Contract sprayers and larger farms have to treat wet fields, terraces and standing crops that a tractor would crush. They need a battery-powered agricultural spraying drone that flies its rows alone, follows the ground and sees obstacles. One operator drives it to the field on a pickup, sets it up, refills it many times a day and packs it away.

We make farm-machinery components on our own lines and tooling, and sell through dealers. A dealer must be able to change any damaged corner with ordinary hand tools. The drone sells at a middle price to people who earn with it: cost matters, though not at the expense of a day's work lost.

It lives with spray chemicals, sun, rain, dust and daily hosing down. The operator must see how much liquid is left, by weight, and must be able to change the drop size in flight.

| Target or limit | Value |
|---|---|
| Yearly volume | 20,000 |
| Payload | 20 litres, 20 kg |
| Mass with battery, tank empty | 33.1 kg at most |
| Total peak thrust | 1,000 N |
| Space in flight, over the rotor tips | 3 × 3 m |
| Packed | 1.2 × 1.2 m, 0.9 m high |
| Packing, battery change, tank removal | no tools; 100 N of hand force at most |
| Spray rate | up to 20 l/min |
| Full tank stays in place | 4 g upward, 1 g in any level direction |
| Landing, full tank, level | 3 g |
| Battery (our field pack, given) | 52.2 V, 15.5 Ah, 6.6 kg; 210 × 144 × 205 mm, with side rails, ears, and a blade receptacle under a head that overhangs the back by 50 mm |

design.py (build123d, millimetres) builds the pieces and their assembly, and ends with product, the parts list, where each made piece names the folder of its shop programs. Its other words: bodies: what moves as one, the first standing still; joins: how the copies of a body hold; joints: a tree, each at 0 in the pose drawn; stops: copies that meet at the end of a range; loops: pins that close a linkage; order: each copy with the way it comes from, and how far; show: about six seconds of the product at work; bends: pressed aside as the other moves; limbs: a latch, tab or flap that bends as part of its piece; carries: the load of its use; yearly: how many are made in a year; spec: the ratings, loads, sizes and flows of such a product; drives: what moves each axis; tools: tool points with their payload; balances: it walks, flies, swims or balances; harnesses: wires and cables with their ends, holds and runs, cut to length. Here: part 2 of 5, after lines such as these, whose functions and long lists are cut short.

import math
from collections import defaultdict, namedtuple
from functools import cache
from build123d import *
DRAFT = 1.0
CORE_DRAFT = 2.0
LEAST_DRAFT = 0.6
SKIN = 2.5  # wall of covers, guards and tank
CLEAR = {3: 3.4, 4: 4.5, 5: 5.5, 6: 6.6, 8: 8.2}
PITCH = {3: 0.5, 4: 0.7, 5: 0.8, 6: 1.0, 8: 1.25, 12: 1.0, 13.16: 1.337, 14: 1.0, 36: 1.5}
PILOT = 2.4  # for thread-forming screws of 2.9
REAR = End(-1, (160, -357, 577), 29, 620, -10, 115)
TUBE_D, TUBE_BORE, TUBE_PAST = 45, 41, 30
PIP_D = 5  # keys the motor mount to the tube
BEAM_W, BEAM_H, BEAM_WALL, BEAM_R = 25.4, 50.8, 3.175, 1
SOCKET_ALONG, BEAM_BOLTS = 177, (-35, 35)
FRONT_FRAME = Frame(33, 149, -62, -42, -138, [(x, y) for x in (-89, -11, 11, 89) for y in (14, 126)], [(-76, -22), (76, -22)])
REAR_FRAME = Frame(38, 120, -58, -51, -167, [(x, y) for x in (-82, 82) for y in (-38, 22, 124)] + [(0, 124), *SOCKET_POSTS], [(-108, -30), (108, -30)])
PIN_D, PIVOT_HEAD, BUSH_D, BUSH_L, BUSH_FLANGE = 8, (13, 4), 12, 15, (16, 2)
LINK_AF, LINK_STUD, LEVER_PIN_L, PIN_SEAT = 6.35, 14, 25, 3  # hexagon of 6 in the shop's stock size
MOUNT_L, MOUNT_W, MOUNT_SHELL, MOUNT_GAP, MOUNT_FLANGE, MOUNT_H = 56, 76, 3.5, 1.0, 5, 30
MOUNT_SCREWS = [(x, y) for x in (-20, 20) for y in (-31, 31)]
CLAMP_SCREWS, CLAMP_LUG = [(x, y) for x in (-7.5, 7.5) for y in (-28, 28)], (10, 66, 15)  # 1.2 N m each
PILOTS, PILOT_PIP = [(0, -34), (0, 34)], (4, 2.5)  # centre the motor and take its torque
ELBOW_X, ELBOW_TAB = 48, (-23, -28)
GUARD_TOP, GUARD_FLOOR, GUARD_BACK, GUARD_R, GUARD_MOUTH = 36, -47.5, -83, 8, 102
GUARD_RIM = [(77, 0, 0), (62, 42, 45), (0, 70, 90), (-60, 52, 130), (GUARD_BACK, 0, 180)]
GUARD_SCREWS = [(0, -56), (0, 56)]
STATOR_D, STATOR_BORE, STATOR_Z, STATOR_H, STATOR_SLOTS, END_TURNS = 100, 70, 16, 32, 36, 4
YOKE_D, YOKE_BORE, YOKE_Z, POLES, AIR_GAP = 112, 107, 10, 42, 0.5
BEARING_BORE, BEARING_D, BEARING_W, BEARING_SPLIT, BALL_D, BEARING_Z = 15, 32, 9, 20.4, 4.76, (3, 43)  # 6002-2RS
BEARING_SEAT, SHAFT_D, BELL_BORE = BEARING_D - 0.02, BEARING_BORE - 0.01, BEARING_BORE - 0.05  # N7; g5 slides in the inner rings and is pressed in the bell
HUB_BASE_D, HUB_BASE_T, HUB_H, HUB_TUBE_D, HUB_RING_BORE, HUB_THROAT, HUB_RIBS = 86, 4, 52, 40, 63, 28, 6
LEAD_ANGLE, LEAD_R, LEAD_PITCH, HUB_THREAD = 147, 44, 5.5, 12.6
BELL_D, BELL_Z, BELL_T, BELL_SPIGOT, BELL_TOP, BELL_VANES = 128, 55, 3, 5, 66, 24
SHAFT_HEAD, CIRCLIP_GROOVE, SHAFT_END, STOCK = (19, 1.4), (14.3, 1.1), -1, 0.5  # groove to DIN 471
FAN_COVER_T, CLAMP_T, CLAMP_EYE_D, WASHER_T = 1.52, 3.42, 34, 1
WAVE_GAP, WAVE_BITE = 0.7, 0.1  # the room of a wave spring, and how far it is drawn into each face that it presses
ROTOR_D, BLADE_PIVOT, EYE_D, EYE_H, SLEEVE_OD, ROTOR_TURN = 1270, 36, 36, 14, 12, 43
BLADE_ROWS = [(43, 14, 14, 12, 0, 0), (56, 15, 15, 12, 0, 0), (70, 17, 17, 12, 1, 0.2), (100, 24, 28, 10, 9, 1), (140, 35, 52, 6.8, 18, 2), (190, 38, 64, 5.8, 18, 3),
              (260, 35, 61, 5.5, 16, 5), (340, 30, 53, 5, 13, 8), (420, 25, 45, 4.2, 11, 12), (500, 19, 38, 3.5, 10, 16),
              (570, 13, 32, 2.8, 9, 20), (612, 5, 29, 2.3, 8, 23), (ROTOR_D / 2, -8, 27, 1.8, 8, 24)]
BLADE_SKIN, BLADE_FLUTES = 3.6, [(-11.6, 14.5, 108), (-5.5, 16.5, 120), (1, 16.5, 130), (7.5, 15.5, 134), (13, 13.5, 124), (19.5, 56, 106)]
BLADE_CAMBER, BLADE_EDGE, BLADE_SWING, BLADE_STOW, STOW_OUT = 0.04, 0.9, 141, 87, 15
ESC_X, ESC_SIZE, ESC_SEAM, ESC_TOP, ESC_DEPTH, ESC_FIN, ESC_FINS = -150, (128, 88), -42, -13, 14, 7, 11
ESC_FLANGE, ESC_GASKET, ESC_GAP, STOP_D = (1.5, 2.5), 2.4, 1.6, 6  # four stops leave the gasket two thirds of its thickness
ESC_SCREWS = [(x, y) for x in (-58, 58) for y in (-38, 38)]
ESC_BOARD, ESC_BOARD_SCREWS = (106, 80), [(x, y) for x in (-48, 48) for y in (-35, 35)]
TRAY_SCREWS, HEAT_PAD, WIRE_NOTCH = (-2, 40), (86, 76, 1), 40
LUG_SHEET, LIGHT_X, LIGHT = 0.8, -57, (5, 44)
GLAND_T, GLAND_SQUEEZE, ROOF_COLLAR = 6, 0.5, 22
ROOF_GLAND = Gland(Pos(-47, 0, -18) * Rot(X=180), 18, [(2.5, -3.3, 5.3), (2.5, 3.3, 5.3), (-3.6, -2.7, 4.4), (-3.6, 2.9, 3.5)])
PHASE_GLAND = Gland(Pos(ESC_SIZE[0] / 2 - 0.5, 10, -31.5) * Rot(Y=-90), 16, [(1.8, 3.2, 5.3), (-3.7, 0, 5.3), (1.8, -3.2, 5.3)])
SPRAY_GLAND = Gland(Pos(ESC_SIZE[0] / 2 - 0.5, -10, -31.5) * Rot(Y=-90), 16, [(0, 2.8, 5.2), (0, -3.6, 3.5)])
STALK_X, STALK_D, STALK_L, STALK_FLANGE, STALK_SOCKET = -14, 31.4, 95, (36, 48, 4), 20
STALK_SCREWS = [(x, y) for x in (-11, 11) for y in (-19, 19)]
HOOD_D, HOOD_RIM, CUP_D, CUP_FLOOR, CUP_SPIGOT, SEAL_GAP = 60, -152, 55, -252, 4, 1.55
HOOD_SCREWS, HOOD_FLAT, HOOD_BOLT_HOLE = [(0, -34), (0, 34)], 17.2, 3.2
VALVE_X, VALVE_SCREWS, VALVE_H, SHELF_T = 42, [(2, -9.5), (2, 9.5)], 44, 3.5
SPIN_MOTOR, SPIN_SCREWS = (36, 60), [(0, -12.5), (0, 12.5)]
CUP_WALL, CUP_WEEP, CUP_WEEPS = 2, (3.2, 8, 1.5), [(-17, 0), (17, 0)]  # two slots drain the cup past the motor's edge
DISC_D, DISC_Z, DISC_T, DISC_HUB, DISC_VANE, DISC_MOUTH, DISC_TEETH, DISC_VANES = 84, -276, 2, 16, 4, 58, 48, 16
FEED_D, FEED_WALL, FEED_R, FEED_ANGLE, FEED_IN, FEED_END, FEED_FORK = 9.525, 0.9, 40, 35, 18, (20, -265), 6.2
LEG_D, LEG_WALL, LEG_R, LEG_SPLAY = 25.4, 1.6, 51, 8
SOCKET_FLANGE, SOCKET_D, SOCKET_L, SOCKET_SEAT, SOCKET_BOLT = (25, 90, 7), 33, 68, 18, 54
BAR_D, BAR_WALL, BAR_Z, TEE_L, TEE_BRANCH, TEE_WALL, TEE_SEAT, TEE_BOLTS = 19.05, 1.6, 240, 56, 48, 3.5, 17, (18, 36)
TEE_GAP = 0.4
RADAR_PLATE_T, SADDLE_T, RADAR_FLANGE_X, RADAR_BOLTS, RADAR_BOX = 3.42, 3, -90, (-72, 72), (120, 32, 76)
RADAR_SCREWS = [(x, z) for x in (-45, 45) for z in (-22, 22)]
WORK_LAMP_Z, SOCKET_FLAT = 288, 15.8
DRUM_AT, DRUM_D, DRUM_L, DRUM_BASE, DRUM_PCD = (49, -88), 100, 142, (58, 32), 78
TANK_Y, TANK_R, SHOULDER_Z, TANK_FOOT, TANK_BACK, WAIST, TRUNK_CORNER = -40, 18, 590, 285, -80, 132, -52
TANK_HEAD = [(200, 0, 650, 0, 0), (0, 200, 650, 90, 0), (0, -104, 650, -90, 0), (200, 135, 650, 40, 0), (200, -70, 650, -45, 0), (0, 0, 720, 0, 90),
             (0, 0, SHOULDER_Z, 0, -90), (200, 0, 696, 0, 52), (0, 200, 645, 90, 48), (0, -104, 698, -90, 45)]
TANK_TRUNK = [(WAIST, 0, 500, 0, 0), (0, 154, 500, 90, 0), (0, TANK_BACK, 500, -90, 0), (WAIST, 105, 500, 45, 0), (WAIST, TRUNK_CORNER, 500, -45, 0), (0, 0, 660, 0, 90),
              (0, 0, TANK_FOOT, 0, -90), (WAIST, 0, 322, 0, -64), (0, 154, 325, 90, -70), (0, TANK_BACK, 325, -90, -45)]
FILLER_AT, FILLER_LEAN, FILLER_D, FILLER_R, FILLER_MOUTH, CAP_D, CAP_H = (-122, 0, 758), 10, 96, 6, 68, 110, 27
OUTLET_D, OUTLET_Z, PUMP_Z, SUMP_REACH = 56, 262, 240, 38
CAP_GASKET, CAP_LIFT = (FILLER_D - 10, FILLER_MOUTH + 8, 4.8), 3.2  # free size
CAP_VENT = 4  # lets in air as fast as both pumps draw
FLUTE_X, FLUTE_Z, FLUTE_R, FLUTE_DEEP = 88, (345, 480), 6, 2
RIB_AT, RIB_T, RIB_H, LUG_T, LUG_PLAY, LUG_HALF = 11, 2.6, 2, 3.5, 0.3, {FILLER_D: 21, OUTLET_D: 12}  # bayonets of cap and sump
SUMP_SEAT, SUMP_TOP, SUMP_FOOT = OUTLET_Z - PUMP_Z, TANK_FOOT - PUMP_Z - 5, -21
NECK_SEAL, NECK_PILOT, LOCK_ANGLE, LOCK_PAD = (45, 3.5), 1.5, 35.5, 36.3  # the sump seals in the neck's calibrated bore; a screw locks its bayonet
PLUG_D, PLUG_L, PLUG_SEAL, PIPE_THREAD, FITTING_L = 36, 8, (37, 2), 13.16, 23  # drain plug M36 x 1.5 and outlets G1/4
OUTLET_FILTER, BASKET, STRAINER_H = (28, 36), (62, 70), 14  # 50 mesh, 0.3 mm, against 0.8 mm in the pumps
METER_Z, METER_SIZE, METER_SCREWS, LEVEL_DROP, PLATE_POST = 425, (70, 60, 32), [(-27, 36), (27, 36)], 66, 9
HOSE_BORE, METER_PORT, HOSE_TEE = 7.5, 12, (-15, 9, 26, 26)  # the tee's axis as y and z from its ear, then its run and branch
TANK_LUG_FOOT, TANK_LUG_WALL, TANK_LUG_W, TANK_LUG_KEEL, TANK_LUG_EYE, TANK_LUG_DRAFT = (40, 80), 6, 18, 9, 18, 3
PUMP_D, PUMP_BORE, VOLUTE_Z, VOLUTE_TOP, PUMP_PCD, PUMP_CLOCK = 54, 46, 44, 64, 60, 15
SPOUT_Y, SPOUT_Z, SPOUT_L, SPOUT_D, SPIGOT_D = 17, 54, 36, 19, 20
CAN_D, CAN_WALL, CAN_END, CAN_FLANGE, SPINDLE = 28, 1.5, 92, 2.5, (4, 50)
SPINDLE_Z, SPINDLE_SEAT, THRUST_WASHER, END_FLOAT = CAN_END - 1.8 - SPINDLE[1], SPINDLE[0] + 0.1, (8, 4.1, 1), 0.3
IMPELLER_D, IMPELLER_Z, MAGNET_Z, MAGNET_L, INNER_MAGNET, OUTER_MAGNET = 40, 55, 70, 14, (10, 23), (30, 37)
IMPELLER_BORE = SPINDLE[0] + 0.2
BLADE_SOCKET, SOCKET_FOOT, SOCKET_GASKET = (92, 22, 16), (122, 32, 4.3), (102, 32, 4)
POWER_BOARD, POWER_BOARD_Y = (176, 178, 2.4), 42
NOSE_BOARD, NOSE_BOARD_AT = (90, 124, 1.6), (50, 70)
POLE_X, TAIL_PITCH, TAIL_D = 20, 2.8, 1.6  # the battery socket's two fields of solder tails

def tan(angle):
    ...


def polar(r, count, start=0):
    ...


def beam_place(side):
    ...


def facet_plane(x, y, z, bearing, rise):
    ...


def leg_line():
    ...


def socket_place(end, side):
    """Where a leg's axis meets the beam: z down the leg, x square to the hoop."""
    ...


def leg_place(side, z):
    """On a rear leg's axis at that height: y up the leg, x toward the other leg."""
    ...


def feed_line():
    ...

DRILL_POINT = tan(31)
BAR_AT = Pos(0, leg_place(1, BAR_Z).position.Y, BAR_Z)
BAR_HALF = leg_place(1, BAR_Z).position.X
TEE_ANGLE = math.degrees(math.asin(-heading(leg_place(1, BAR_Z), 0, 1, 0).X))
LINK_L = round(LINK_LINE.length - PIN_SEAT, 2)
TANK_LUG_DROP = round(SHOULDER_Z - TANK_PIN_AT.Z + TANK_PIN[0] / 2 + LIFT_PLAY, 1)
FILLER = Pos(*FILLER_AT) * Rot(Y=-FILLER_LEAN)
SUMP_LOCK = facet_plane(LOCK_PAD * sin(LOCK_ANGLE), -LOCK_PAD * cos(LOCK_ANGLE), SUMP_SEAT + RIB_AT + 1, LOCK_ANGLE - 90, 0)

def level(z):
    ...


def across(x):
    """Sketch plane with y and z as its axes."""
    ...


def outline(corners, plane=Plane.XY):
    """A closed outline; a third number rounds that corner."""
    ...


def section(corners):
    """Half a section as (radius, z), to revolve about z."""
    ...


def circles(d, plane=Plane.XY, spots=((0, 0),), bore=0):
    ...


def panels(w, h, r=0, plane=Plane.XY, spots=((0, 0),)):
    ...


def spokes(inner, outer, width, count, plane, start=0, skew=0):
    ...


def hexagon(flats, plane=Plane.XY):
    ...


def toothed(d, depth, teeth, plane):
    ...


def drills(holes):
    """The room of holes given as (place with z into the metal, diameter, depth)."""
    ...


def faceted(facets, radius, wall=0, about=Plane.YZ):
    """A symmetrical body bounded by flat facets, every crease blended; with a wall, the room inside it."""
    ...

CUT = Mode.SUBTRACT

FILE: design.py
def make_latch_link():
    """z runs from the root pin's axis to the lever pin's seat. With the lever open a spanner turns it to set the preload, and the link screw locks it."""
    shoulder = LINK_STUD - PIN_D / 2
    with BuildPart() as link:
        extrude(hexagon(LINK_AF, level(shoulder)), LINK_L - shoulder)
        revolve(section([(0, -PIN_D / 2), (1.5, -PIN_D / 2), (2, 0.5 - PIN_D / 2), (2, shoulder), (0, shoulder)]))
        extrude(circles(4, level(LINK_L)), -9, mode=CUT)
    return link.part


# Motor mount, motor and rotor

def clamp_half(length):
    """Half of the tube clamp, above the tube's axis: a shell with four tall lugs close to the tube."""
    with BuildPart() as half:
        extrude(panels(length, MOUNT_W, 7, level(MOUNT_GAP)), MOUNT_H, taper=CORE_DRAFT)
        extrude(circles(TUBE_D + 2 * MOUNT_SHELL, across(0)), MOUNT_L, both=True, mode=Mode.INTERSECT)
        extrude(panels(*CLAMP_LUG[:2], 1.5, level(MOUNT_GAP), [(x, 0) for x, y in CLAMP_SCREWS[::2]]), CLAMP_LUG[2], taper=CORE_DRAFT)
    return half.part


def make_motor_mount(machined=True):
    """The motor is screwed hard to its four posts; the clamp has screws of its own."""
    with BuildPart() as mount:
        add(clamp_half(MOUNT_L))
        x, y = MOUNT_SCREWS[-1]
        extrude(panels(MOUNT_L, MOUNT_W, 7, level(MOUNT_GAP)), MOUNT_FLANGE - MOUNT_GAP, taper=CORE_DRAFT)
        extrude(circles(12, level(MOUNT_FLANGE), MOUNT_SCREWS), MOUNT_H - MOUNT_FLANGE, taper=DRAFT)
        extrude(panels(4, 2 * y - 8, 0, level(MOUNT_FLANGE), [(-x, 0), (x, 0)]), MOUNT_H - MOUNT_FLANGE - 1, taper=1.5)
        extrude(panels(2 * x - 8, 3.6, 0, level(MOUNT_FLANGE), [(0, -y), (0, y)]), MOUNT_H - MOUNT_FLANGE - 1, taper=1.5)
        extrude(circles(7, level(MOUNT_FLANGE), PILOTS), MOUNT_H - MOUNT_FLANGE, taper=DRAFT)
        extrude(circles(PILOT_PIP[0], level(MOUNT_H), PILOTS), PILOT_PIP[1], taper=CORE_DRAFT)
        extrude(circles(CLEAR[5], level(MOUNT_GAP), MOUNT_SCREWS), MOUNT_H - MOUNT_GAP, taper=-1.5, mode=CUT)
        extrude(circles(TUBE_D, across(0)), MOUNT_L, both=True, mode=CUT)
        extrude(circles(PIP_D, level(TUBE_D / 2 + 0.5)), -2.5, taper=5)
        extrude(circles(4 if machined else 3, level(MOUNT_GAP), CLAMP_SCREWS), 10, taper=0 if machined else 1.5, mode=CUT)
    return mount.part


def make_mount_cap(machined=True):
    """The clamp's lower half, drawn upside down: posts for the stalk, a tab for the hose elbow."""
    floor, (near, far) = -GUARD_FLOOR - SKIN, [-z for z in ELBOW_TAB]
    with BuildPart() as cap:
        add(clamp_half(MOUNT_L + 4))
        extrude(circles(CLEAR[4], level(MOUNT_GAP + CLAMP_LUG[2]), CLAMP_SCREWS), -CLAMP_LUG[2], taper=-1.5, mode=CUT)
        extrude(circles(8.6, level(MOUNT_GAP), [(STALK_X + x, y) for x, y in STALK_SCREWS]), floor - MOUNT_GAP, taper=1.2)
        extrude(panels(3.2, 2 * STALK_SCREWS[-1][1], 0, level(14), [(STALK_X + x, 0) for x, y in STALK_SCREWS[::2]]), 18, taper=1.5)
        extrude(outline([(12, -8), (ELBOW_X + 11, -12, 9), (ELBOW_X + 11, 12, 9), (12, 8)], level(near - 5)), far - near + 5, taper=3)
        extrude(section([(TUBE_PAST, 0), (TUBE_PAST, near - 5), (TUBE_PAST + 5, near), (MOUNT_W, near), (MOUNT_W, 0)]), MOUNT_W, both=True, mode=CUT)
        extrude(circles(TUBE_D, across(0)), MOUNT_L, both=True, mode=CUT)
        if machined:
            extrude(circles(3, level(floor), [(STALK_X + x, y) for x, y in STALK_SCREWS]), -12, mode=CUT)
        extrude(circles(14 if machined else 11, level(near), [(ELBOW_X, 0)]), far - near, taper=0 if machined else 4, mode=CUT)
    return cap.part


def make_stator_hub(machined=True):
    base, seat, ring, tube, bore = HUB_BASE_D / 2, STATOR_BORE / 2, HUB_RING_BORE / 2, HUB_TUBE_D / 2, BEARING_SEAT / 2
    top, low, high = STATOR_Z + STATOR_H, BEARING_Z[0] + BEARING_W, BEARING_Z[1]
    with BuildPart() as hub:
        revolve(section([(ring, -STOCK), (base, -STOCK), (base - 0.2, HUB_BASE_T), (seat + 2.4, HUB_BASE_T, 1), (seat + 2, STATOR_Z + STOCK), (seat + 0.9, STATOR_Z + STOCK),
                         (seat + 0.4, top), (ring + 1.1, top)]))
        revolve(section([(bore - 0.3, -STOCK), (tube + 0.3, -STOCK), (tube - 0.9, HUB_H + STOCK), (bore - 0.3, HUB_H + STOCK), (bore - 0.8, high + STOCK), (HUB_THROAT / 2 + 0.5, high + STOCK),
                         (HUB_THROAT / 2, HUB_H / 2), (HUB_THROAT / 2 + 0.5, low - STOCK), (bore - 0.9, low - STOCK)]))
        extrude(spokes(tube - 2.5, ring + 2.5, 4, HUB_RIBS, level(-STOCK), 30), top - 4, taper=1.5)
        extrude(circles(10.6, level(0), MOUNT_SCREWS), STATOR_Z - END_TURNS - 1, taper=CORE_DRAFT)
        extrude(circles(3.7, level(-STOCK), MOUNT_SCREWS), 8, taper=CORE_DRAFT, mode=CUT)
        extrude(circles(19, level(-STOCK), polar(LEAD_R + 3, 1, LEAD_ANGLE)), HUB_BASE_T + 1, taper=4, mode=CUT)  # way of the phase leads
        if machined:
            revolve(section([(0, -1), (base + 1, -1), (base + 1, 0), (bore + 0.5, 0), (bore, 0.5), (bore, low), (0, low)]), mode=CUT)
            revolve(section([(0, high), (bore, high), (bore, HUB_H - 0.5), (bore + 0.5, HUB_H), (tube + 1, HUB_H), (tube + 1, HUB_H + 1), (0, HUB_H + 1)]), mode=CUT)
            revolve(section([(seat - 0.02, STATOR_Z), (base, STATOR_Z), (base, top), (seat - 0.52, top), (seat - 0.02, top - 0.5)]), mode=CUT)
            extrude(circles(PILOT_PIP[0] + 0.1, Plane.XY, PILOTS), PILOT_PIP[1] + 0.3, mode=CUT)
            extrude(circles(5, Plane.XY, MOUNT_SCREWS), HUB_THREAD, mode=CUT)
            extrude(circles(4.2, Plane.XY, MOUNT_SCREWS), HUB_THREAD + 1.4, mode=CUT)
            with Locations(*[(x, y, HUB_THREAD + 1.4) for x, y in MOUNT_SCREWS]):
                Cone(2.1, 0, 2.1 * DRILL_POINT, align=(Align.CENTER, Align.CENTER, Align.MIN), mode=CUT)
    return hub.part


def make_rotor_bell(machined=True):
    rim, spigot, deck = BELL_D / 2, YOKE_BORE / 2 - 0.02, BELL_Z + BELL_T
    pivots, face = polar(BLADE_PIVOT, 2), HUB_H + WAVE_GAP
    with BuildPart() as bell:
        revolve(section([(6.5, face - STOCK), (9.9, face - STOCK), (10.1, BELL_Z), (spigot - 3, BELL_Z, 1), (spigot - 2.6, BELL_Z - BELL_SPIGOT), (spigot + 0.3, BELL_Z - BELL_SPIGOT),
                         (spigot + 0.6, BELL_Z - STOCK), (rim, BELL_Z - STOCK), (rim - 0.2, deck), (12.4, deck, 1), (12, BELL_TOP), (7.2, BELL_TOP)]))
        extrude(circles(20, level(deck), [p for start in (45, 90, 135) for p in polar(34, 2, start)]), -BELL_T, taper=5, mode=CUT)  # cooling air
        extrude(spokes(48, rim - 0.6, 2.4, BELL_VANES, level(deck), 180 / BELL_VANES), BELL_TOP - deck, taper=3)
        extrude(spokes(10, BLADE_PIVOT - 5, 4.5, 2, level(deck)), BELL_TOP - deck - 1, taper=3)
        extrude(circles(18, level(deck), pivots), BELL_TOP - deck, taper=3)
        extrude(circles(17, level(BELL_Z), pivots), -1.5, taper=10)
        extrude(circles(6.2, level(BELL_TOP), pivots), -BELL_TOP + HUB_H, taper=3, mode=CUT)
        if machined:
            bore = BELL_BORE / 2
            revolve(section([(0, HUB_H - 1), (11, HUB_H - 1), (11, face), (bore, face), (bore, BELL_TOP), (0, BELL_TOP)]), mode=CUT)
            revolve(section([(spigot - 0.5, BELL_Z - BELL_SPIGOT), (rim + 1, BELL_Z - BELL_SPIGOT), (rim + 1, BELL_Z), (spigot, BELL_Z), (spigot, BELL_Z - BELL_SPIGOT + 0.5)]), mode=CUT)
            extrude(circles(8, level(BELL_TOP), pivots), HUB_H - BELL_TOP, mode=CUT)
    return bell.part


def make_motor_shaft():
    r, groove = SHAFT_D / 2, BEARING_Z[0]
    with BuildPart() as shaft:
        revolve(section([(0, SHAFT_END), (r - 0.4, SHAFT_END), (r, SHAFT_END + 1), (r, BELL_TOP), (SHAFT_HEAD[0] / 2, BELL_TOP), (SHAFT_HEAD[0] / 2, BELL_TOP + SHAFT_HEAD[1]), (0, BELL_TOP + SHAFT_HEAD[1])]))
        extrude(circles(BEARING_D, level(groove + 0.1), bore=CIRCLIP_GROOVE[0]), -CIRCLIP_GROOVE[1], mode=CUT)
    return shaft.part


def make_fan_cover():
    with BuildPart() as cover:
        extrude(circles(BELL_D, bore=SHAFT_HEAD[0] + 0.3), FAN_COVER_T)
        extrude(circles(CLEAR[8] + 0.3, Plane.XY, polar(BLADE_PIVOT, 2)), FAN_COVER_T, mode=CUT)
    return cover.part


def clamp_outline():
    x, r = BLADE_PIVOT + CLAMP_EYE_D / 2, CLAMP_EYE_D / 2
    return [(-x, -r + 1, r - 2), (0, -r - 4, 60), (x, -r + 1, r - 2), (x, r - 1, r - 2), (0, r + 4, 60), (-x, r - 1, r - 2)]


def make_blade_clamp():
    with BuildPart() as clamp:
        extrude(outline(clamp_outline()), CLAMP_T)
        extrude(circles(CLEAR[8], Plane.XY, polar(BLADE_PIVOT, 2)), CLAMP_T, mode=CUT)
        extrude(circles(BEARING_BORE), CLAMP_T, mode=CUT)
    return clamp.part


def make_blade_sleeve():
    with BuildPart() as sleeve:
        extrude(circles(SLEEVE_OD - 0.2, bore=CLEAR[8]), EYE_H + 2 * WASHER_T + WAVE_GAP)
    return sleeve.part


def aerofoil(radius, lead, trail, thick, pitch, rise, hand):
    """One section of a blade, square to its span."""
    chord, camber = lead + trail, BLADE_CAMBER * min(pitch / 6, 1)

    def face(way):
        spots = []
        for k in range(9):
            t = (k / 8) ** 1.8
            depth = thick * 1.3 * math.sqrt(t) * (1 - t) + (BLADE_EDGE * t if way > 0 else 0)
            y = lead - chord * t
            spots.append((radius - BLADE_PIVOT, hand * (y + (0.1 * t if way > 0 else 0)), rise + y * tan(pitch) + 4 * camber * chord * t * (1 - t) + way * depth))
        return spots

    upper, lower, steps = face(1), face(-1), [k / 8 for k in range(9)]
    return Face(Wire([Edge.make_spline(upper, parameters=steps), Edge.make_line(upper[-1], lower[-1]), Edge.make_spline(lower[::-1], parameters=steps)]))


def blade_foil(hand):
    with BuildPart() as foil:
        sections = [aerofoil(*row, hand) for row in BLADE_ROWS]
        loft(sections[:2], ruled=True)
        loft(sections[1:])
    return foil.part


def blade_flutes(hand):
    """The thick shank is cored from below"""
    with BuildPart() as flutes:
        for y, start, end in BLADE_FLUTES:
            extrude(panels(end - start, 4, 0, level(-EYE_H), [((start + end) / 2, hand * y)]), 2 * EYE_H, taper=1.5)
        add(Pos(0, 0, -BLADE_SKIN) * blade_foil(hand), mode=Mode.INTERSECT)
    return flutes.part


def make_blade(hand, cored=True):
    """hand 1 turns anticlockwise seen from above."""
    with BuildPart() as blade:
        add(blade_foil(hand))
        revolve(section([(0, -EYE_H / 2), (EYE_D / 2 - 0.3, -EYE_H / 2), (EYE_D / 2, 0), (EYE_D / 2 - 0.3, EYE_H / 2), (0, EYE_H / 2)]).rotate(Axis.Z, 180))
        if cored:
            add(blade_flutes(hand), mode=CUT)
        for way in (1, -1):  # bore, and pockets under the washers
            extrude(circles(SLEEVE_OD + 0.15, level(way * EYE_H / 2)), -way * EYE_H / 2, taper=LEAST_DRAFT, mode=CUT)
            extrude(spokes(8.8, 15, 3.4, 12, level(way * EYE_H / 2)), -way * 5.2, taper=CORE_DRAFT, mode=CUT)
    return blade.part


# Motor guard and speed controller

def guard_body(way, wall=0):
    rim = [(x, y, 0, bearing, way * CORE_DRAFT) for x, y, bearing in GUARD_RIM]
    slopes = [(x, y, 9, bearing, 22 if bearing else 32) if way > 0 else (x, y, -10, bearing, -35 if bearing < 100 else -24) for x, y, bearing in GUARD_RIM[:-1]]
    ends = [(0, 0, GUARD_TOP, 0, 90), (0, 0, -20, 0, -90), (GUARD_BACK, 0, 27, 180, 68)] if way > 0 else [(0, 0, GUARD_FLOOR, 0, -90), (0, 0, 20, 0, 90)]
    return faceted(rim + slopes + ends, GUARD_R, wall, Plane.XZ)


def make_guard_top():
    with BuildPart() as room:
        add(guard_body(1, SKIN))
        extrude(circles(6.2, level(GUARD_TOP), GUARD_SCREWS), -GUARD_TOP - 1, taper=LEAST_DRAFT, mode=CUT)
    with BuildPart() as guard:
        add(guard_body(1))
        add(room.part, mode=CUT)
        split(bisect_by=Plane.XY)
        extrude(circles(GUARD_MOUTH, level(GUARD_TOP + 1)), -SKIN - 2, taper=CORE_DRAFT, mode=CUT)
        extrude(circles(TUBE_D + 1.4, across(GUARD_BACK), [(0, -0.4)]), 8, both=True, mode=CUT)
        extrude(circles(PILOT + 0.1, Plane.XY, GUARD_SCREWS), 13, taper=LEAST_DRAFT, mode=CUT)
    return guard.part


def make_guard_bottom():
    with BuildPart() as room:
        add(guard_body(-1, SKIN))
        extrude(circles(12.6, level(GUARD_FLOOR), GUARD_SCREWS), 1 - GUARD_FLOOR, taper=DRAFT, mode=CUT)
    with BuildPart() as guard:
        add(guard_body(-1))
        add(room.part, mode=CUT)
        split(bisect_by=Plane.XY, keep=Keep.BOTTOM)
        r, w = TUBE_D / 2 + 0.4, WIRE_NOTCH / 2
        extrude(outline([(-r - 0.4, 1), (-r, -16), (-w, ESC_SEAM + 3, 3), (w, ESC_SEAM + 3, 3), (r, -16), (r + 0.4, 1)], across(GUARD_BACK)), 8, both=True, mode=CUT)
        extrude(circles(8.4, level(GUARD_FLOOR), GUARD_SCREWS), -GUARD_FLOOR - SKIN, taper=DRAFT, mode=CUT)
        extrude(circles(CLEAR[3], Plane.XY, GUARD_SCREWS), -SKIN, mode=CUT)
        extrude(circles(CLEAR[3], level(GUARD_FLOOR), [(STALK_X + x, y) for x, y in STALK_SCREWS]), SKIN, mode=CUT)
        extrude(circles(STALK_D - 2 * SKIN, level(GUARD_FLOOR), [(STALK_X, 0)]), SKIN, taper=CORE_DRAFT, mode=CUT)
        extrude(panels(32, 26, 9, level(GUARD_FLOOR), [(ELBOW_X - 7, 0)]), 24, taper=CORE_DRAFT, mode=CUT)  # hose, valve lead and cooling air
    return guard.part


def seam_flange(plane):
    (w, h), out = ESC_SIZE, ESC_FLANGE[0]
    return panels(w + 2 * out, h + 2 * out, 5 + out, plane)


def gland_holes():
    return [(gland.place * Pos(0, 0, -1), gland.d - GLAND_SQUEEZE, GLAND_T + 2) for gland in (PHASE_GLAND, SPRAY_GLAND)]


def make_controller_tray(machined=True):
    """Saddles the tube; z from the tube's axis. A collar stands up into the tube, over any liquid that runs along it."""
    (w, h), high, collar = ESC_SIZE, ESC_TOP - ESC_SEAM, Plane(ROOF_GLAND.place)
    seats = [(x, 0) for x in TRAY_SCREWS]
    with BuildPart() as room:
        extrude(panels(w - 2 * SKIN, h - 2 * SKIN, 2.5, level(ESC_SEAM)), high - SKIN, taper=CORE_DRAFT)
        extrude(circles(TUBE_D + 2 * SKIN, across(0)), w, both=True, mode=CUT)
        extrude(circles(10, level(ESC_TOP), ESC_SCREWS), -high, taper=DRAFT, mode=CUT)
        extrude(circles(10, level(-TUBE_D / 2), seats), -3, taper=CORE_DRAFT, mode=CUT)
        extrude(panels(2 * GLAND_T, WIRE_NOTCH, 0, level(ESC_SEAM), [(w / 2, 0)]), high, taper=-DRAFT, mode=CUT)
        extrude(circles(ROOF_COLLAR + 1, collar), 7.5, taper=DRAFT, mode=CUT)
    with BuildPart() as saddle:
        extrude(circles(TUBE_D, across(0)), w, both=True)
        extrude(circles(ROOF_COLLAR, collar), 6, taper=-DRAFT, mode=CUT)
    with BuildPart() as tray:
        extrude(panels(w, h, 5, level(ESC_SEAM)), high, taper=CORE_DRAFT)
        fillet(tray.faces().sort_by(Axis.Z)[-1].edges(), 2.5)
        extrude(seam_flange(level(ESC_SEAM)), ESC_FLANGE[1], taper=CORE_DRAFT)
        add(room.part, mode=CUT)
        add(saddle.part, mode=CUT)
        extrude(circles(ROOF_GLAND.d - GLAND_SQUEEZE, collar), 8, taper=-LEAST_DRAFT, mode=CUT)
        extrude(circles(CLEAR[4] + 0.3, level(-27), seats), 6, taper=DRAFT, mode=CUT)
        extrude(circles(PILOT + 0.1, level(ESC_SEAM), ESC_SCREWS), 13, taper=LEAST_DRAFT, mode=CUT)
        extrude(circles(4.4, level(ESC_TOP), ESC_SCREWS), 15 - high, taper=DRAFT, mode=CUT)
        if machined:
            add(drills(gland_holes()), mode=CUT)
    return tray.part


def make_controller_case(machined=True):
    """A finned pan; z from its rim."""
    (w, h), floor = ESC_SIZE, SKIN - ESC_DEPTH
    with BuildPart() as room:
        extrude(panels(w - 2 * SKIN, h - 2 * SKIN, 2.5), floor, taper=3)
        extrude(circles(9, level(floor), ESC_SCREWS), -floor, taper=3, mode=CUT)
        extrude(circles(7, level(floor), ESC_BOARD_SCREWS), HEAT_PAD[2] - 0.2, taper=5, mode=CUT)
    with BuildPart() as case:
        extrude(panels(w, h, 5), -ESC_DEPTH, taper=CORE_DRAFT)
        fillet(case.faces().sort_by(Axis.Z)[0].edges(), 2)
        extrude(seam_flange(Plane.XY), -ESC_FLANGE[1], taper=CORE_DRAFT)
        add(room.part, mode=CUT)
        extrude(circles(STOP_D, Plane.XY, ESC_SCREWS), ESC_GAP, taper=3)
        extrude(panels(*LIGHT, 2, level(floor), [(LIGHT_X, 0)]), -SKIN, taper=-CORE_DRAFT, mode=CUT)
        extrude(panels(w - 28, 2.4, 0, level(-ESC_DEPTH), [(0, (k / (ESC_FINS // 2) - 1) * ESC_BOARD_SCREWS[-1][1]) for k in range(ESC_FINS)]), -ESC_FIN, taper=3)
        extrude(circles(7, level(-ESC_DEPTH), ESC_BOARD_SCREWS), -ESC_FIN, taper=3)
        extrude(circles(CLEAR[3] - 0.1, level(-ESC_DEPTH), ESC_SCREWS), ESC_DEPTH + ESC_GAP, taper=-DRAFT, mode=CUT)
        if machined:
            extrude(circles(3, level(floor + HEAT_PAD[2]), ESC_BOARD_SCREWS), -7.5, mode=CUT)
    return case.part


def gasket_window():
    (w, h), (x, y), lobe = ESC_SIZE, ESC_SCREWS[-1], STOP_D / 2 + 3.2
    quarter = [(w / 2 - SKIN, y - lobe, 1), (x - lobe, y - lobe, 5), (x - lobe, h / 2 - SKIN, 1)]
    half = quarter + [(-x, y, r) for x, y, r in quarter[::-1]]
    return half + [(-x, -y, r) for x, y, r in half]


def make_controller_gasket():
    with BuildPart() as gasket:
        extrude(seam_flange(Plane.XY), ESC_GASKET)
        extrude(outline(gasket_window()), ESC_GASKET, mode=CUT)
        extrude(circles(STOP_D, Plane.XY, ESC_SCREWS), ESC_GASKET, mode=CUT)
    return gasket.part


def make_arm_light():
    """A lens under the controller; its stem rises beside the board's edge to the LEDs. z from the case's underside."""
    w, h = LIGHT
    with BuildPart() as lens:
        extrude(panels(w + 5, h + 5, 3), -3, taper=DRAFT)
        fillet(lens.faces().sort_by(Axis.Z)[0].edges(), 1.2)
        extrude(panels(w, h, 2), 8, taper=LEAST_DRAFT)
        split(bisect_by=facet_plane(0, 0, 6.5, 180, 45), keep=Keep.BOTTOM)
    return lens.part


def make_heat_pad():
    with BuildPart() as pad:
        extrude(panels(*HEAT_PAD[:2], 2), HEAT_PAD[2])
    return pad.part


def make_board(w, h, thickness, screws, tails=()):
    with BuildPart() as board:
        extrude(panels(w, h, 3), thickness)
        extrude(circles(3.2, Plane.XY, screws), thickness, mode=CUT)
        if tails:
            extrude(circles(TAIL_D, Plane.XY, tails), thickness, mode=CUT)
    return board.part


POWER_BOARD_SCREWS = [(x, y - POWER_BOARD_Y) for x, y in REAR_FRAME.board_posts]
NOSE_BOARD_SCREWS = [(x - NOSE_BOARD_AT[0], y - NOSE_BOARD_AT[1]) for x, y in FRONT_FRAME.board_posts if x > 0]


# Atomizer

def stalk_radius(z):
    return STALK_D / 2 + z * tan(0.75)


def make_stalk(machined=True):
    w, h, t = STALK_FLANGE
    with BuildPart() as stalk:
        extrude(panels(w, h, 6), -t, taper=CORE_DRAFT)
        revolve(section([(0, -t), (stalk_radius(-t) + 1.5, -t), (stalk_radius(-t - 3), -t - 3), (stalk_radius(-STALK_L), -STALK_L), (0, -STALK_L)]))
        extrude(circles(STALK_D - 7), -STALK_L, taper=0.75, mode=CUT)
        extrude(circles(CLEAR[3], Plane.XY, STALK_SCREWS), -t, mode=CUT)
        if machined:
            extrude(circles(HOOD_BOLT_HOLE, Plane.XZ, [(0, STALK_SOCKET / 2 - STALK_L)]), STALK_D, both=True, mode=CUT)
    return stalk.part

def make_atomizer_hood(machined=True):
    top, r, seat = STALK_SOCKET - STALK_L, HOOD_D / 2, HOOD_RIM + CUP_SPIGOT + SEAL_GAP
    neck = stalk_radius(top) + 2.8
    with BuildPart() as hood:
        extrude(outline([(10, -18), (VALVE_X + 11, -14, 5), (VALVE_X + 11, 14, 5), (10, 18)], level(HOOD_RIM)), SHELF_T, taper=CORE_DRAFT)
        extrude(panels(7, 2 * HOOD_SCREWS[1][1] + 7.4, 3.3, level(HOOD_RIM)), 8, taper=DRAFT)
        revolve(section([(0, top), (neck, top), (neck + 0.4, -STALK_L - 4, 12), (r - 2.6, seat + 10, 20), (r - 2.4, seat + 3), (r - 0.2, seat + 1.5), (r, HOOD_RIM), (0, HOOD_RIM)]))
        revolve(section([(0, top), (stalk_radius(top) + 0.5, top), (stalk_radius(top) + 0.1, top - 1), (stalk_radius(-STALK_L) + 0.1, -STALK_L), (neck - 6, -STALK_L), (neck - 5.9, -STALK_L - SKIN),
                         (neck - 2.4, -STALK_L - SKIN), (neck - 2, -STALK_L - 5), (r - 5.2, seat + 10, 18), (r - 5, seat), (CUP_D / 2 + 0.1, seat), (CUP_D / 2 + 0.25, HOOD_RIM), (0, HOOD_RIM)]), mode=CUT)
        extrude(circles(PILOT, level(HOOD_RIM), HOOD_SCREWS), 8, mode=CUT)
        extrude(circles(FEED_D + 0.6, level(HOOD_RIM), [(VALVE_X, 0)]), SHELF_T, taper=CORE_DRAFT, mode=CUT)
        extrude(circles(CLEAR[3], level(HOOD_RIM), [(VALVE_X + x, y) for x, y in VALVE_SCREWS]), SHELF_T, mode=CUT)
        flat = HOOD_FLAT + 3 - STALK_SOCKET / 2 * tan(LEAST_DRAFT)
        extrude(panels(20, 6, 0, level(top), [(0, -flat), (0, flat)]), -STALK_SOCKET / 2 - 5, taper=LEAST_DRAFT, mode=CUT)
        if machined:
            extrude(circles(HOOD_BOLT_HOLE, Plane.XZ, [(0, STALK_SOCKET / 2 - STALK_L)]), STALK_D, both=True, mode=CUT)
    return hood.part


def make_atomizer_cup():
    """Die cast: its floor takes the motor's heat, and its wall gives it to the downwash."""
    r, top = CUP_D / 2, HOOD_RIM + CUP_SPIGOT
    with BuildPart() as cup:
        revolve(section([(0, HOOD_RIM), (r, HOOD_RIM), (r - 2, CUP_FLOOR + 34, 40), (r - 6, CUP_FLOOR, 2.5), (0, CUP_FLOOR)]))
        for y in (-FEED_FORK, FEED_FORK):  # two ribs keep the feed tube pointing into the disc
            loft([panels(15, 2, 0, level(CUP_FLOOR + 3), [(26.5, y)]), panels(11, 3.9, 0, level(HOOD_RIM), [(30, y)])])
            fillet(cup.edges(Select.NEW), 0.8)
        extrude(circles(CUP_D, level(HOOD_RIM)), CUP_SPIGOT, taper=CORE_DRAFT)
        extrude(panels(9, 2 * HOOD_SCREWS[1][1] + 8, 4, level(HOOD_RIM)), -SKIN, taper=CORE_DRAFT)
        revolve(section([(0, top), (r - 2.6, top), (r - 2 - CUP_WALL, CUP_FLOOR + 34, 38), (r - 5.8 - CUP_WALL, CUP_FLOOR + SKIN, 0.8), (6.1, CUP_FLOOR + SKIN), (6, CUP_FLOOR), (0, CUP_FLOOR)]), mode=CUT)
        extrude(circles(CLEAR[3], level(HOOD_RIM), HOOD_SCREWS), -SKIN, taper=-CORE_DRAFT, mode=CUT)
        extrude(circles(CLEAR[3], level(CUP_FLOOR), SPIN_SCREWS), SKIN, taper=-CORE_DRAFT, mode=CUT)
        extrude(panels(*CUP_WEEP, level(CUP_FLOOR + SKIN), CUP_WEEPS), -SKIN, taper=-CORE_DRAFT, mode=CUT)
    return cup.part


def shaft_flat(d, plane):
    """A shaft's section with one flat."""
    with BuildSketch(plane) as sketch:
        Circle(d / 2)
        with Locations((d - 0.5, 0)):
            Rectangle(d, d, mode=CUT)
    return sketch.sketch


def make_spray_disc():
    with BuildPart() as disc:
        extrude(toothed(DISC_D, 2, DISC_TEETH, Plane.XY), DISC_T)
        revolve(section([(0, DISC_T), (7.5, DISC_T), (5.6, DISC_T + 2), (5.3, DISC_HUB), (0, DISC_HUB)]))
        extrude(spokes(DISC_MOUTH / 2 + 0.5, DISC_D / 2 - 3.5, 1.5, DISC_VANES, level(DISC_T)), DISC_VANE, taper=DRAFT)
        extrude(spokes(DISC_MOUTH / 2 - 1.6, DISC_MOUTH / 2 + 0.3, 1.5, 4, level(DISC_T), 180 / DISC_VANES), DISC_VANE + 1, taper=DRAFT)  # centre the ring
        loft([shaft_flat(d, level(z)) for d, z in ((6.2, 0), (6.04, DISC_HUB / 2), (6.2, DISC_HUB))], ruled=True, mode=CUT)
    return disc.part


def make_disc_ring():
    """The disc's upper layer; its lip keeps the liquid in the channels."""
    r = DISC_MOUTH / 2
    with BuildPart() as ring:
        extrude(toothed(DISC_D, 2, DISC_TEETH, Plane.XY), DISC_T)
        revolve(section([(0, DISC_T), (r + 2, DISC_T), (r + 0.8, 5), (0, 5)]))
        revolve(section([(0, 0), (r + 0.6, 0), (r - 1, 5), (0, 5)]), mode=CUT)
    return ring.part


def bent_tube(corners, radius, d, wall):
    with BuildPart() as tube:
        with BuildLine() as path:
            FilletPolyline(*corners, radius=radius)
        sweep(circles(d, Plane(corners[0], z_dir=corners[1] - corners[0]), bore=d - 2 * wall), path.wire())
    return tube.part


def make_feed_tube():
    return bent_tube(feed_line(), FEED_R, FEED_D, FEED_WALL)


# Landing gear

def leg_holes():
    """The cross holes, by their distance from the rear end and from the front end."""
    tee = (leg_place(1, BAR_Z).position - socket_place(REAR, 1).position).length - TEE_BOLTS[0]
    return [SOCKET_BOLT - SOCKET_SEAT, tee - SOCKET_SEAT], [SOCKET_BOLT - SOCKET_SEAT]


def make_hoop_leg():
    line = leg_line()
    (rear, tee), (front,) = leg_holes()
    down = (line[1] - line[0]).normalized()
    with BuildPart() as leg:
        add(bent_tube(line, LEG_R, LEG_D, LEG_WALL))
        extrude(circles(CLEAR[4], Plane.XY, [line[0] + down * rear, line[-1] + (line[-2] - line[-1]).normalized() * front]), LEG_D, both=True, mode=CUT)
        extrude(circles(CLEAR[5], Plane(line[0] + down * tee, z_dir=down.cross(Vector(0, 0, 1)))), LEG_D, both=True, mode=CUT)
    return leg.part


def socket_flange(end, side):
    """The beam's underside as a leg socket sees it, z down."""
    return Plane(socket_place(end, side).inverse() * beam_place(side) * Pos(0, end.way * SOCKET_ALONG, -BEAM_H / 2) * Rot(Y=180))


def make_leg_socket(end, side, machined=True):
    face, (w, h, t), r = socket_flange(end, side), SOCKET_FLANGE, LEG_D / 2
    under = Plane((0, 0, t / face.z_dir.Z), x_dir=face.x_dir, z_dir=face.z_dir)

    def plan(inset, plane):
        half = [(w / 2 - inset, inset - h / 2, 6), (SOCKET_D / 2 + 4 - inset, -10, 20), (SOCKET_D / 2 + 4 - inset, 10, 20), (w / 2 - inset, h / 2 - inset, 6)]
        return outline(half + [(-x, -y, radius) for x, y, radius in half], plane)

    with BuildPart() as socket:
        extrude(circles(SOCKET_D + 3, level(-18)), SOCKET_L + 18, taper=DRAFT)
        loft([panels(5, 48, 0, level(-14)), panels(2.6, SOCKET_D - 2, 0, level(SOCKET_L - 6))])
        split(bisect_by=face.offset(1))
        loft([plan(0, face), plan(0.4, under)])
        revolve(section([(0, -25), (r + 1.5, -25), (r + 0.3, SOCKET_SEAT - 3), (r - 3, SOCKET_SEAT - 3), (r - 2.7, SOCKET_SEAT), (r - 1.2, SOCKET_SEAT), (r - 0.3, SOCKET_L), (0, SOCKET_L)]), mode=CUT)
        flat = SOCKET_FLAT + 3 - (SOCKET_L - SOCKET_BOLT) * tan(LEAST_DRAFT)
        extrude(panels(6, 20, 0, level(SOCKET_L), [(-flat, 0), (flat, 0)]), SOCKET_BOLT - SOCKET_L - 7, taper=LEAST_DRAFT, mode=CUT)
        if machined:
            revolve(section([(0, SOCKET_SEAT - (r + 0.05) * DRILL_POINT), (r + 0.05, SOCKET_SEAT), (r + 0.05, SOCKET_L), (0, SOCKET_L)]), mode=CUT)
            extrude(circles(6, face, [(0, y) for y in BEAM_BOLTS]), t + 0.5, mode=CUT)
            extrude(circles(CLEAR[4], across(0), [(0, SOCKET_BOLT)]), SOCKET_D, both=True, mode=CUT)
    return socket.part


def make_tee_half(way):
    """One shell of the split tee that clamps the crossbar to a leg; the crossbar enters along -x."""
    r, b, leg = LEG_D / 2 + TEE_WALL, BAR_D / 2 + TEE_WALL, Plane(Rot(Z=-TEE_ANGLE))
    with BuildPart() as half:
        revolve(outline([(0, -TEE_L / 2), (r - 2, -TEE_L / 2), (r, 1 - TEE_L / 2), (r, TEE_L / 2 - 1), (r - 2, TEE_L / 2), (0, TEE_L / 2)], leg), Axis((0, 0, 0), leg.y_dir))
        revolve(outline([(0, 0), (0, b), (TEE_BRANCH - 1, b), (TEE_BRANCH, b - 2), (TEE_BRANCH, 0)]), Axis.X)
        for plane, spot, high in ((leg, (0, TEE_BOLTS[0]), r + 0.3), (Plane.XY, (TEE_BOLTS[1], 0), b + 0.5)):
            extrude(circles(11, plane, [spot]), way * high, taper=CORE_DRAFT)
            extrude(circles(CLEAR[4], plane, [spot]), way * high, mode=CUT)
        extrude(circles(LEG_D, Plane(leg.location * Rot(X=90))), TEE_L, both=True, mode=CUT)
        extrude(circles(BAR_D, across(0)), TEE_BRANCH, mode=CUT)
        split(bisect_by=level(way * TEE_GAP), keep=Keep.TOP if way > 0 else Keep.BOTTOM)
    return half.part


def bar_holes():
    """The crossbar's cross holes as places with z along them."""
    tees = [BAR_AT.inverse() * leg_place(side, BAR_Z) * Rot(Z=TEE_ANGLE) * Pos(TEE_BOLTS[1], 0) for side in (1, -1)]
    return tees + [Pos(x, 0) * Rot(X=90) for x in RADAR_BOLTS]


def make_crossbar():
    with BuildPart() as bar:
        extrude(circles(BAR_D, across(0), bore=BAR_D - 2 * BAR_WALL), BAR_HALF - TEE_SEAT - 0.2, both=True)
        for place in bar_holes():
            extrude(circles(CLEAR[4], Plane(place)), BAR_D, both=True, mode=CUT)
    return bar.part


def radar_plate_outlines():
    """The back plate as (x, z) and the side flange as (y, z), about the crossbar's middle; both end at the bend."""
    bend_x, bend_y, (y, z) = RADAR_FLANGE_X + 2 * RADAR_PLATE_T, RADAR_PLATE_T - BAR_D / 2, DRUM_AT
    back = [(bend_x, -80), (-66, -80, 6), (-50, -32, 8), (80, -32, 6), (80, 32, 6), (-80, 32, 6), (-80, -18, 2), (bend_x, -18)]
    return back, [(bend_y, -18), (y + 48, z + 44, 36), (y + 48, z - 48, 44), (y - 46, z - 48, 30), (y - 48, -80, 2), (bend_y, -80)]


def make_radar_bracket():
    t, (back, flange) = RADAR_PLATE_T, radar_plate_outlines()
    plate = Plane.XZ.offset(BAR_D / 2)
    with BuildPart() as bracket:
        extrude(outline(back, plate), t)
        extrude(outline(flange, across(RADAR_FLANGE_X)), t)
        low, high = flange[-1][1], flange[0][1]
        revolve(panels(t, high - low, 0, across(back[0][0]), [(-BAR_D / 2 - t / 2, (low + high) / 2)]), Axis((back[0][0], flange[0][0], 0), (0, 0, -1)), 90)
        extrude(circles(CLEAR[4], plate, RADAR_SCREWS + [(x, 0) for x in RADAR_BOLTS]), t, mode=CUT)
        extrude(circles(DRUM_BASE[0] + 1, across(RADAR_FLANGE_X), [DRUM_AT]), t, mode=CUT)
        extrude(circles(CLEAR[4], across(RADAR_FLANGE_X), [(DRUM_AT[0] + y, DRUM_AT[1] + z) for y, z in polar(DRUM_PCD / 2, 3)]), t, mode=CUT)
    return bracket.part


# Tank

def tank_body(wall=0):
    """The blown shape, 29 litres to the brim and filled to 20 by weight; with a wall, the room inside it."""
    with BuildPart() as body:
        add(faceted(TANK_HEAD, TANK_R, wall))
        add(faceted(TANK_TRUNK, TANK_R, wall))
        under = body.faces().filter_by(Plane.XY).filter_by(lambda f: abs(f.center().Z - SHOULDER_Z - wall) < 0.1)[0]
        fillet(under.inner_wires()[0].edges(), 4 + wall)
        with Locations(FILLER):
            add(filler_neck(wall))
        on_neck = lambda p: abs(math.hypot(p.X, p.Y) - FILLER_D / 2 + wall) < 0.01 and p.Z < -20
        fillet(body.edges().filter_by(lambda e: all(on_neck(Plane(FILLER).to_local_coords(e @ t)) for t in (0, 0.5, 1))), 3 + wall)
        revolve(section([(0, OUTLET_Z - wall), (OUTLET_D / 2 - wall, OUTLET_Z - wall), (OUTLET_D / 2 - wall, TANK_FOOT + wall, 3 + wall), (OUTLET_D / 2 + 6, TANK_FOOT + wall), (0, TANK_FOOT + 20)]))
        for lip, d in ((FILLER, FILLER_D), (Pos(0, 0, OUTLET_Z) * Rot(X=180), OUTLET_D)):
            add(lip * (rib_hollows(d) if wall else bayonet_ribs(d)))
        r, (low, high) = FLUTE_R + wall, FLUTE_Z
        with BuildPart(*[Pos(x, TANK_BACK + FLUTE_DEEP - FLUTE_R) for x in (-FLUTE_X, FLUTE_X)], mode=CUT):
            with Locations((0, 0, (low + high) / 2)):
                Cylinder(r, high - low)
            with Locations((0, 0, low), (0, 0, high)):
                Sphere(r)
    return body.part


def filler_neck(wall):
    r = FILLER_D / 2 - wall
    with BuildPart() as neck:
        revolve(section([(0, -wall), (r, -wall, FILLER_R - wall), (r, -70), (0, -70)]))
    return neck.part


def bayonet_ribs(d):
    """Two ribs on a neck, each with a ramp and a stop; z outward from the neck's lip."""
    half, top = LUG_HALF[d], RIB_T - RIB_AT
    side = [(-half - 4, top), (-half - 4, 1.2 - RIB_AT), (4 - half, -RIB_AT), (half, -RIB_AT), (half, -RIB_AT - 4), (half + RIB_T, -RIB_AT - 4), (half + RIB_T, top)]
    with BuildPart() as ribs:
        for turn in (0, 180):
            extrude(outline(side, Plane(Rot(Z=turn) * Plane.XZ.location)), -d)
        extrude(circles(d + 2 * RIB_H, bore=d - 1), -2 * RIB_AT, mode=Mode.INTERSECT)
    return ribs.part


def rib_hollows(d):
    """Where the blown wall sinks into the ribs."""
    shift, z = 4, RIB_T / 2 - RIB_AT
    r = d / 2 - SKIN - shift
    with BuildPart() as hollow:
        revolve(section([(0, z - 3), (r - 0.3, z - 3), (r + 0.5, z - 0.3), (r + 0.6, z + 0.7), (r - 0.3, z + 3.2), (0, z + 3.2)]))
    with BuildPart() as hollows:
        with Locations((0, shift), (0, -shift)):
            add(hollow.part)
    return hollows.part


def bayonet_lugs(d):
    r, half, foot = d / 2 + LUG_PLAY, LUG_HALF[d], -RIB_AT - LUG_T
    with BuildPart() as lugs:
        revolve(section([(r, -RIB_AT), (r + RIB_H + 1.3, -RIB_AT), (r + RIB_H + 1.3, foot), (r + 0.8, foot)]))
        extrude(section([(-half, -RIB_AT), (half, -RIB_AT), (half - 0.3, foot), (0.3 - half, foot)]), d, both=True, mode=Mode.INTERSECT)
    return lugs.part


def lug_windows(d, to):
    """The way of the cores that form the lugs' bearing faces, outside the seal"""
    r, half, grow = d / 2 + LUG_PLAY, LUG_HALF[d], (RIB_AT + to) * tan(LEAST_DRAFT)
    with BuildPart() as windows:
        revolve(section([(r, -RIB_AT), (r + RIB_H + 0.4, -RIB_AT), (r + RIB_H + 0.4 + grow, to), (r - grow, to)]))
        extrude(section([(-half, -RIB_AT), (half, -RIB_AT), (half + grow, to), (-half - grow, to)]), d, both=True, mode=Mode.INTERSECT)
    return windows.part


def bayonet_turn(d):
    """From shut to the back of the other stop, where the lugs come free."""
    return round(180 - sum(math.degrees(math.asin(x / (d / 2 + LUG_PLAY))) for x in (LUG_HALF[d], LUG_HALF[d] + RIB_T)), 1)


def make_tank():
    with BuildPart() as tank:
        add(tank_body())
        add(tank_body(SKIN), mode=CUT)
        extrude(circles(FILLER_MOUTH, Plane(FILLER)), 2 * SKIN, both=True, mode=CUT)
    return tank.part


def tank_lug_loop(wall=0):
    """The room inside the lug's loop, which opens through the foot; with a wall, the loop's outside."""
    high, half, lean = TANK_LUG_DROP + wall, TANK_LUG_EYE / 2 + TANK_LUG_DROP * tan(TANK_LUG_DRAFT) + wall, tan(TANK_LUG_DRAFT)
    with BuildPart() as loop:
        extrude(outline([(-half, 0), (half, 0), (half - high * lean, high, 4 + wall), (high * lean - half, high, 4 + wall)], across(0)), TANK_LUG_W, both=True)
        extrude(panels(TANK_LUG_W, TANK_LUG_FOOT[1]), high, taper=TANK_LUG_DRAFT, mode=Mode.INTERSECT)
    return loop.part


def make_tank_lug(cored=True):
    """A loop with a keel, on a foot that is welded under the tank's shoulder; z down from the weld."""
    wall, crown = TANK_LUG_WALL, TANK_LUG_DROP + TANK_LUG_WALL + TANK_LUG_KEEL
    with BuildPart() as lug:
        extrude(panels(*TANK_LUG_FOOT, 8), wall, taper=5)
        add(tank_lug_loop(wall))
        loft([panels(wall, TANK_LUG_FOOT[1] - 6, 0, level(wall)), panels(wall - 0.8, TANK_LUG_EYE, 0, level(crown))], ruled=True)
        if cored:
            add(tank_lug_loop(), mode=CUT)
    return lug.part


def make_tank_cap():
    """z from the sealing face; a vent in the middle."""
    r, lip = FILLER_D / 2 + RIB_H + LUG_PLAY, Pos(0, 0, -CAP_LIFT)
    with BuildPart() as cap:
        revolve(section([(0, SKIN), (r + SKIN, SKIN, 1.5), (r + SKIN + 0.5, SKIN - CAP_H), (0, SKIN - CAP_H)]))
        extrude(spokes(r + 1, CAP_D / 2, 3, 24, level(SKIN - CAP_H)), CAP_H - 4, taper=1.5)
        extrude(circles(2 * r), SKIN - CAP_H, taper=-LEAST_DRAFT, mode=CUT)
        extrude(circles(CAP_GASKET[1] + 2, bore=CAP_GASKET[1] - 1), -2.4)
        add(lip * bayonet_lugs(FILLER_D))
        add(lip * lug_windows(FILLER_D, CAP_LIFT + SKIN), mode=CUT)
        extrude(circles(CAP_VENT), SKIN, mode=CUT)
    return cap.part


def make_strainer():
    """The collar that hangs the mesh basket in the filler."""
    r, seat = FILLER_MOUTH / 2 - 0.6, BASKET[0] / 2 + 0.15
    with BuildPart() as strainer:
        revolve(section([(seat + 0.8, 1.6), (r + 3.6, 1.6), (r + 3.5, 0), (r, 0), (r - 0.6, -STRAINER_H), (seat - 1.3, -STRAINER_H), (seat - 1.3, 1.6 - STRAINER_H), (seat, 1.6 - STRAINER_H), (seat, 4.5 - STRAINER_H)]))
    return strainer.part


def make_gasket(d, bore, thickness):
    with BuildPart() as gasket:
        extrude(circles(d, bore=bore), thickness)
    return gasket.part


def make_socket_gasket():
    with BuildPart() as gasket:
        extrude(panels(*SOCKET_GASKET[:2], 5), SOCKET_GASKET[2])
        extrude(panels(*BLADE_SOCKET[:2], 3), SOCKET_GASKET[2], mode=CUT)
    return gasket.part


def sump_body():
    r, shoulder = OUTLET_D / 2, SUMP_SEAT - SKIN
    with BuildPart() as body:
        revolve(section([(0, SUMP_TOP), (r + 5.4, SUMP_TOP, 0.8), (r + 5.4, shoulder, 2), (r - 7.5, shoulder - 0.5, 1), (r - 6.8, SUMP_FOOT + 5), (r - 4.5, SUMP_FOOT + 3), (r - 4.5, SUMP_FOOT), (0, SUMP_FOOT)]))
    return body.part


def sump_cores():
    """The sump's socket, its filter chamber, two side ports and the lugs' two windows; z from the pumps' axis."""
    r, lip, bore, seat = OUTLET_D / 2, Pos(0, 0, SUMP_SEAT) * Rot(X=180), (PLUG_D - PITCH[PLUG_D]) / 2, OUTLET_FILTER[0] / 2 + 0.1
    wide, windows = r + RIB_H + LUG_PLAY, lip * lug_windows(OUTLET_D, 3 * SKIN) & sump_body()
    pilot, spigot, step, roof = r - SKIN - 0.2, NECK_SEAL[0] / 2 + 0.2, SUMP_SEAT + NECK_PILOT, SUMP_FOOT + PLUG_L + OUTLET_FILTER[1]
    with BuildPart() as socket:
        revolve(section([(0, SUMP_TOP), (wide + 1, SUMP_TOP), (wide + 0.2, SUMP_TOP - 1), (wide, SUMP_SEAT + 2), (r + 0.5, SUMP_SEAT + 2), (r + 0.4, SUMP_SEAT - 0.2), (pilot, SUMP_SEAT - 0.2), (pilot - 0.1, step),
                         (spigot + 0.03, step), (spigot - 0.05, step + 6), (spigot - 2.5, step + 6), (spigot - 3, roof + 1.5), (seat - 1.5, roof + 1.5), (seat - 1.6, roof), (0, roof)]))
        add([lip * bayonet_lugs(OUTLET_D), windows], mode=CUT)
    with BuildPart() as chamber:
        revolve(section([(0, SUMP_FOOT), (bore - 0.1, SUMP_FOOT), (bore - 0.6, roof - 4), (seat + 1, roof - 4), (seat + 0.04, roof - 2.5), (seat, roof), (0, roof)]))
    ports = []
    for way in (1, -1):
        with BuildPart() as port:
            extrude(circles(SPIGOT_D - 5.5, across(way * SUMP_REACH)), -way * 26, taper=DRAFT)
            add(chamber.part, mode=CUT)
        ports.append(port.part)
    return socket.part, chamber.part, *ports, *windows.solids()


def sump_holes():
    return [(Pos(0, 0, SUMP_FOOT), PLUG_D, PLUG_L + 2.5), (SUMP_LOCK.location * Rot(X=180), 4, 8)]


def make_sump(machined=True):
    with BuildPart() as pad:
        extrude(panels(10, 10, 3, Plane.XZ.offset(16), [(SUMP_LOCK.origin.X, SUMP_LOCK.origin.Z)]), 20, taper=DRAFT)
        split(bisect_by=SUMP_LOCK, keep=Keep.BOTTOM)
    with BuildPart() as sump:
        add([sump_body(), pad.part])
        end, b = SUMP_REACH, SPIGOT_D / 2
        revolve(section([(-end, 0), (-end, b - 0.8), (0.8 - end, b), (end - 0.8, b), (end, b - 0.8), (end, 0)]), Axis.X)
        for core in sump_cores():
            add(core, mode=CUT)
        if machined:
            add(drills(sump_holes()), mode=CUT)
    return sump.part


def meter_posts():
    return METER_SCREWS + [(x, -LEVEL_DROP) for x in (-38, 38)]


def make_meter_plate():
    """Welded to the tank's back; it carries the flowmeter and the empty-tank sensor."""
    with BuildPart() as plate:
        extrude(outline([(-38, 46, 6), (-46, -LEVEL_DROP - 14, 6), (46, -LEVEL_DROP - 14, 6), (38, 46, 6)]), 3, taper=5)
        extrude(circles(7.4, level(3), meter_posts()), PLATE_POST - 3, taper=CORE_DRAFT)
        extrude(panels(56, 2.4, 0, level(3), [(0, -20)]), PLATE_POST - 3, taper=CORE_DRAFT)
        extrude(circles(PILOT - 0.2, level(PLATE_POST), meter_posts()), 1.5 - PLATE_POST, mode=CUT)
    return plate.part


# Pump

def pump_flange(plane):
    with BuildSketch(plane) as sketch:
        Circle(PUMP_D / 2)
        with PolarLocations(PUMP_PCD / 2 - 2, 3, 90):
            SlotOverall(12, 8)
    return sketch.sketch


def spout_core():
    with BuildPart() as core:
        extrude(circles(HOSE_BORE, across(SPOUT_L), [(SPOUT_Y, SPOUT_Z)]), 4 - SPOUT_L, taper=LEAST_DRAFT)
        extrude(circles(11, across(SPOUT_L), [(SPOUT_Y, SPOUT_Z)]), -12, taper=LEAST_DRAFT)
        add(volute_room(), mode=CUT)
    return core.part


def volute_room():
    r, b = PUMP_BORE / 2, SPIGOT_D / 2
    with BuildPart() as room:
        revolve(section([(0, VOLUTE_TOP), (r + 0.6, VOLUTE_TOP), (r + 0.1, VOLUTE_TOP - 1), (r - 0.1, VOLUTE_Z + 3, 1), (b - 2.6, VOLUTE_Z + 3), (b - 2.8, SUMP_REACH),
                         (b + 0.02, SUMP_REACH), (b + 0.12, SUMP_REACH - 6), (0, SUMP_REACH - 6)]))
    return room.part


def make_pump_housing(machined=True):
    with BuildPart() as housing:
        extrude(pump_flange(level(SPOUT_Z)), VOLUTE_TOP - SPOUT_Z, taper=DRAFT)
        extrude(pump_flange(level(SPOUT_Z)), VOLUTE_Z - SPOUT_Z, taper=DRAFT)
        extrude(circles(SPIGOT_D + 5, level(VOLUTE_Z)), SUMP_REACH - 6 - VOLUTE_Z, taper=DRAFT)
        extrude(circles(SPOUT_D, across(0), [(SPOUT_Y, SPOUT_Z)]), SPOUT_L)
        add(volute_room(), mode=CUT)
        add(spout_core(), mode=CUT)
        face = IMPELLER_Z - END_FLOAT - THRUST_WASHER[2]  # a spider in the inlet carries the spindle's other end and the impeller's thrust
        extrude(spokes(3, SPIGOT_D / 2 - 2, 1.6, 3, level(SUMP_REACH), 30), VOLUTE_Z + 1 - SUMP_REACH, taper=DRAFT)
        extrude(circles(THRUST_WASHER[0] + 0.4, level(SUMP_REACH)), face - SUMP_REACH, taper=LEAST_DRAFT)
        extrude(circles(SPINDLE_SEAT, level(SPINDLE_Z)), face - SPINDLE_Z, taper=-LEAST_DRAFT, mode=CUT)
        extrude(circles(PILOT + 0.1, level(VOLUTE_TOP), polar(PUMP_PCD / 2, 3, 90)), -17, taper=LEAST_DRAFT, mode=CUT)
        if machined:
            extrude(circles(PIPE_THREAD, across(SPOUT_L), [(SPOUT_Y, SPOUT_Z)]), -9.5, mode=CUT)
    return housing.part


def make_pump_can():
    """The closed wall between the two magnets; it holds the spindle and seats the O-ring."""
    r, b, top = CAN_D / 2, PUMP_BORE / 2 - SEAL_GAP, VOLUTE_TOP + CAN_FLANGE
    with BuildPart() as can:
        extrude(pump_flange(level(VOLUTE_TOP)), CAN_FLANGE, taper=DRAFT)
        revolve(section([(b - 2.2, VOLUTE_TOP), (b - 2, VOLUTE_TOP - 5), (b - 0.05, VOLUTE_TOP - 5), (b + 0.05, VOLUTE_TOP)]))
        revolve(section([(0, top), (r + 0.3, top), (r, CAN_END, 1.5), (0, CAN_END)]))
        revolve(section([(0, VOLUTE_TOP), (r - CAN_WALL + 0.3, VOLUTE_TOP), (r - CAN_WALL, CAN_END - 2, 0.6), (4.3, CAN_END - 2), (4.1, CAN_END - 7), (SPINDLE_SEAT / 2, CAN_END - 7),
                         (SPINDLE_SEAT / 2, CAN_END - 1.5), (0, CAN_END - 1.5)]), mode=CUT)
        extrude(circles(CLEAR[3], level(VOLUTE_TOP), polar(PUMP_PCD / 2, 3, 90)), CAN_FLANGE, mode=CUT)
    return can.part


def make_impeller(machined=True):
    with BuildPart() as impeller:
        seat = INNER_MAGNET[0] / 2 - 0.03
        revolve(section([(1.9, IMPELLER_Z), (IMPELLER_D / 2, IMPELLER_Z), (IMPELLER_D / 2 - 0.1, IMPELLER_Z + SKIN), (6.3, IMPELLER_Z + SKIN, 1), (6, MAGNET_Z), (seat, MAGNET_Z),
                         (seat, MAGNET_Z + 3), (seat - 0.11, MAGNET_Z + MAGNET_L), (seat - 1, MAGNET_Z + MAGNET_L + 0.7), (1.6, MAGNET_Z + MAGNET_L + 0.7)]))
        extrude(spokes(7, IMPELLER_D / 2 - 0.5, 1.8, 6, level(IMPELLER_Z)), VOLUTE_Z + 3.8 - IMPELLER_Z, taper=DRAFT)
        if machined:
            extrude(circles(IMPELLER_BORE), CAN_END, mode=CUT)
    return impeller.part
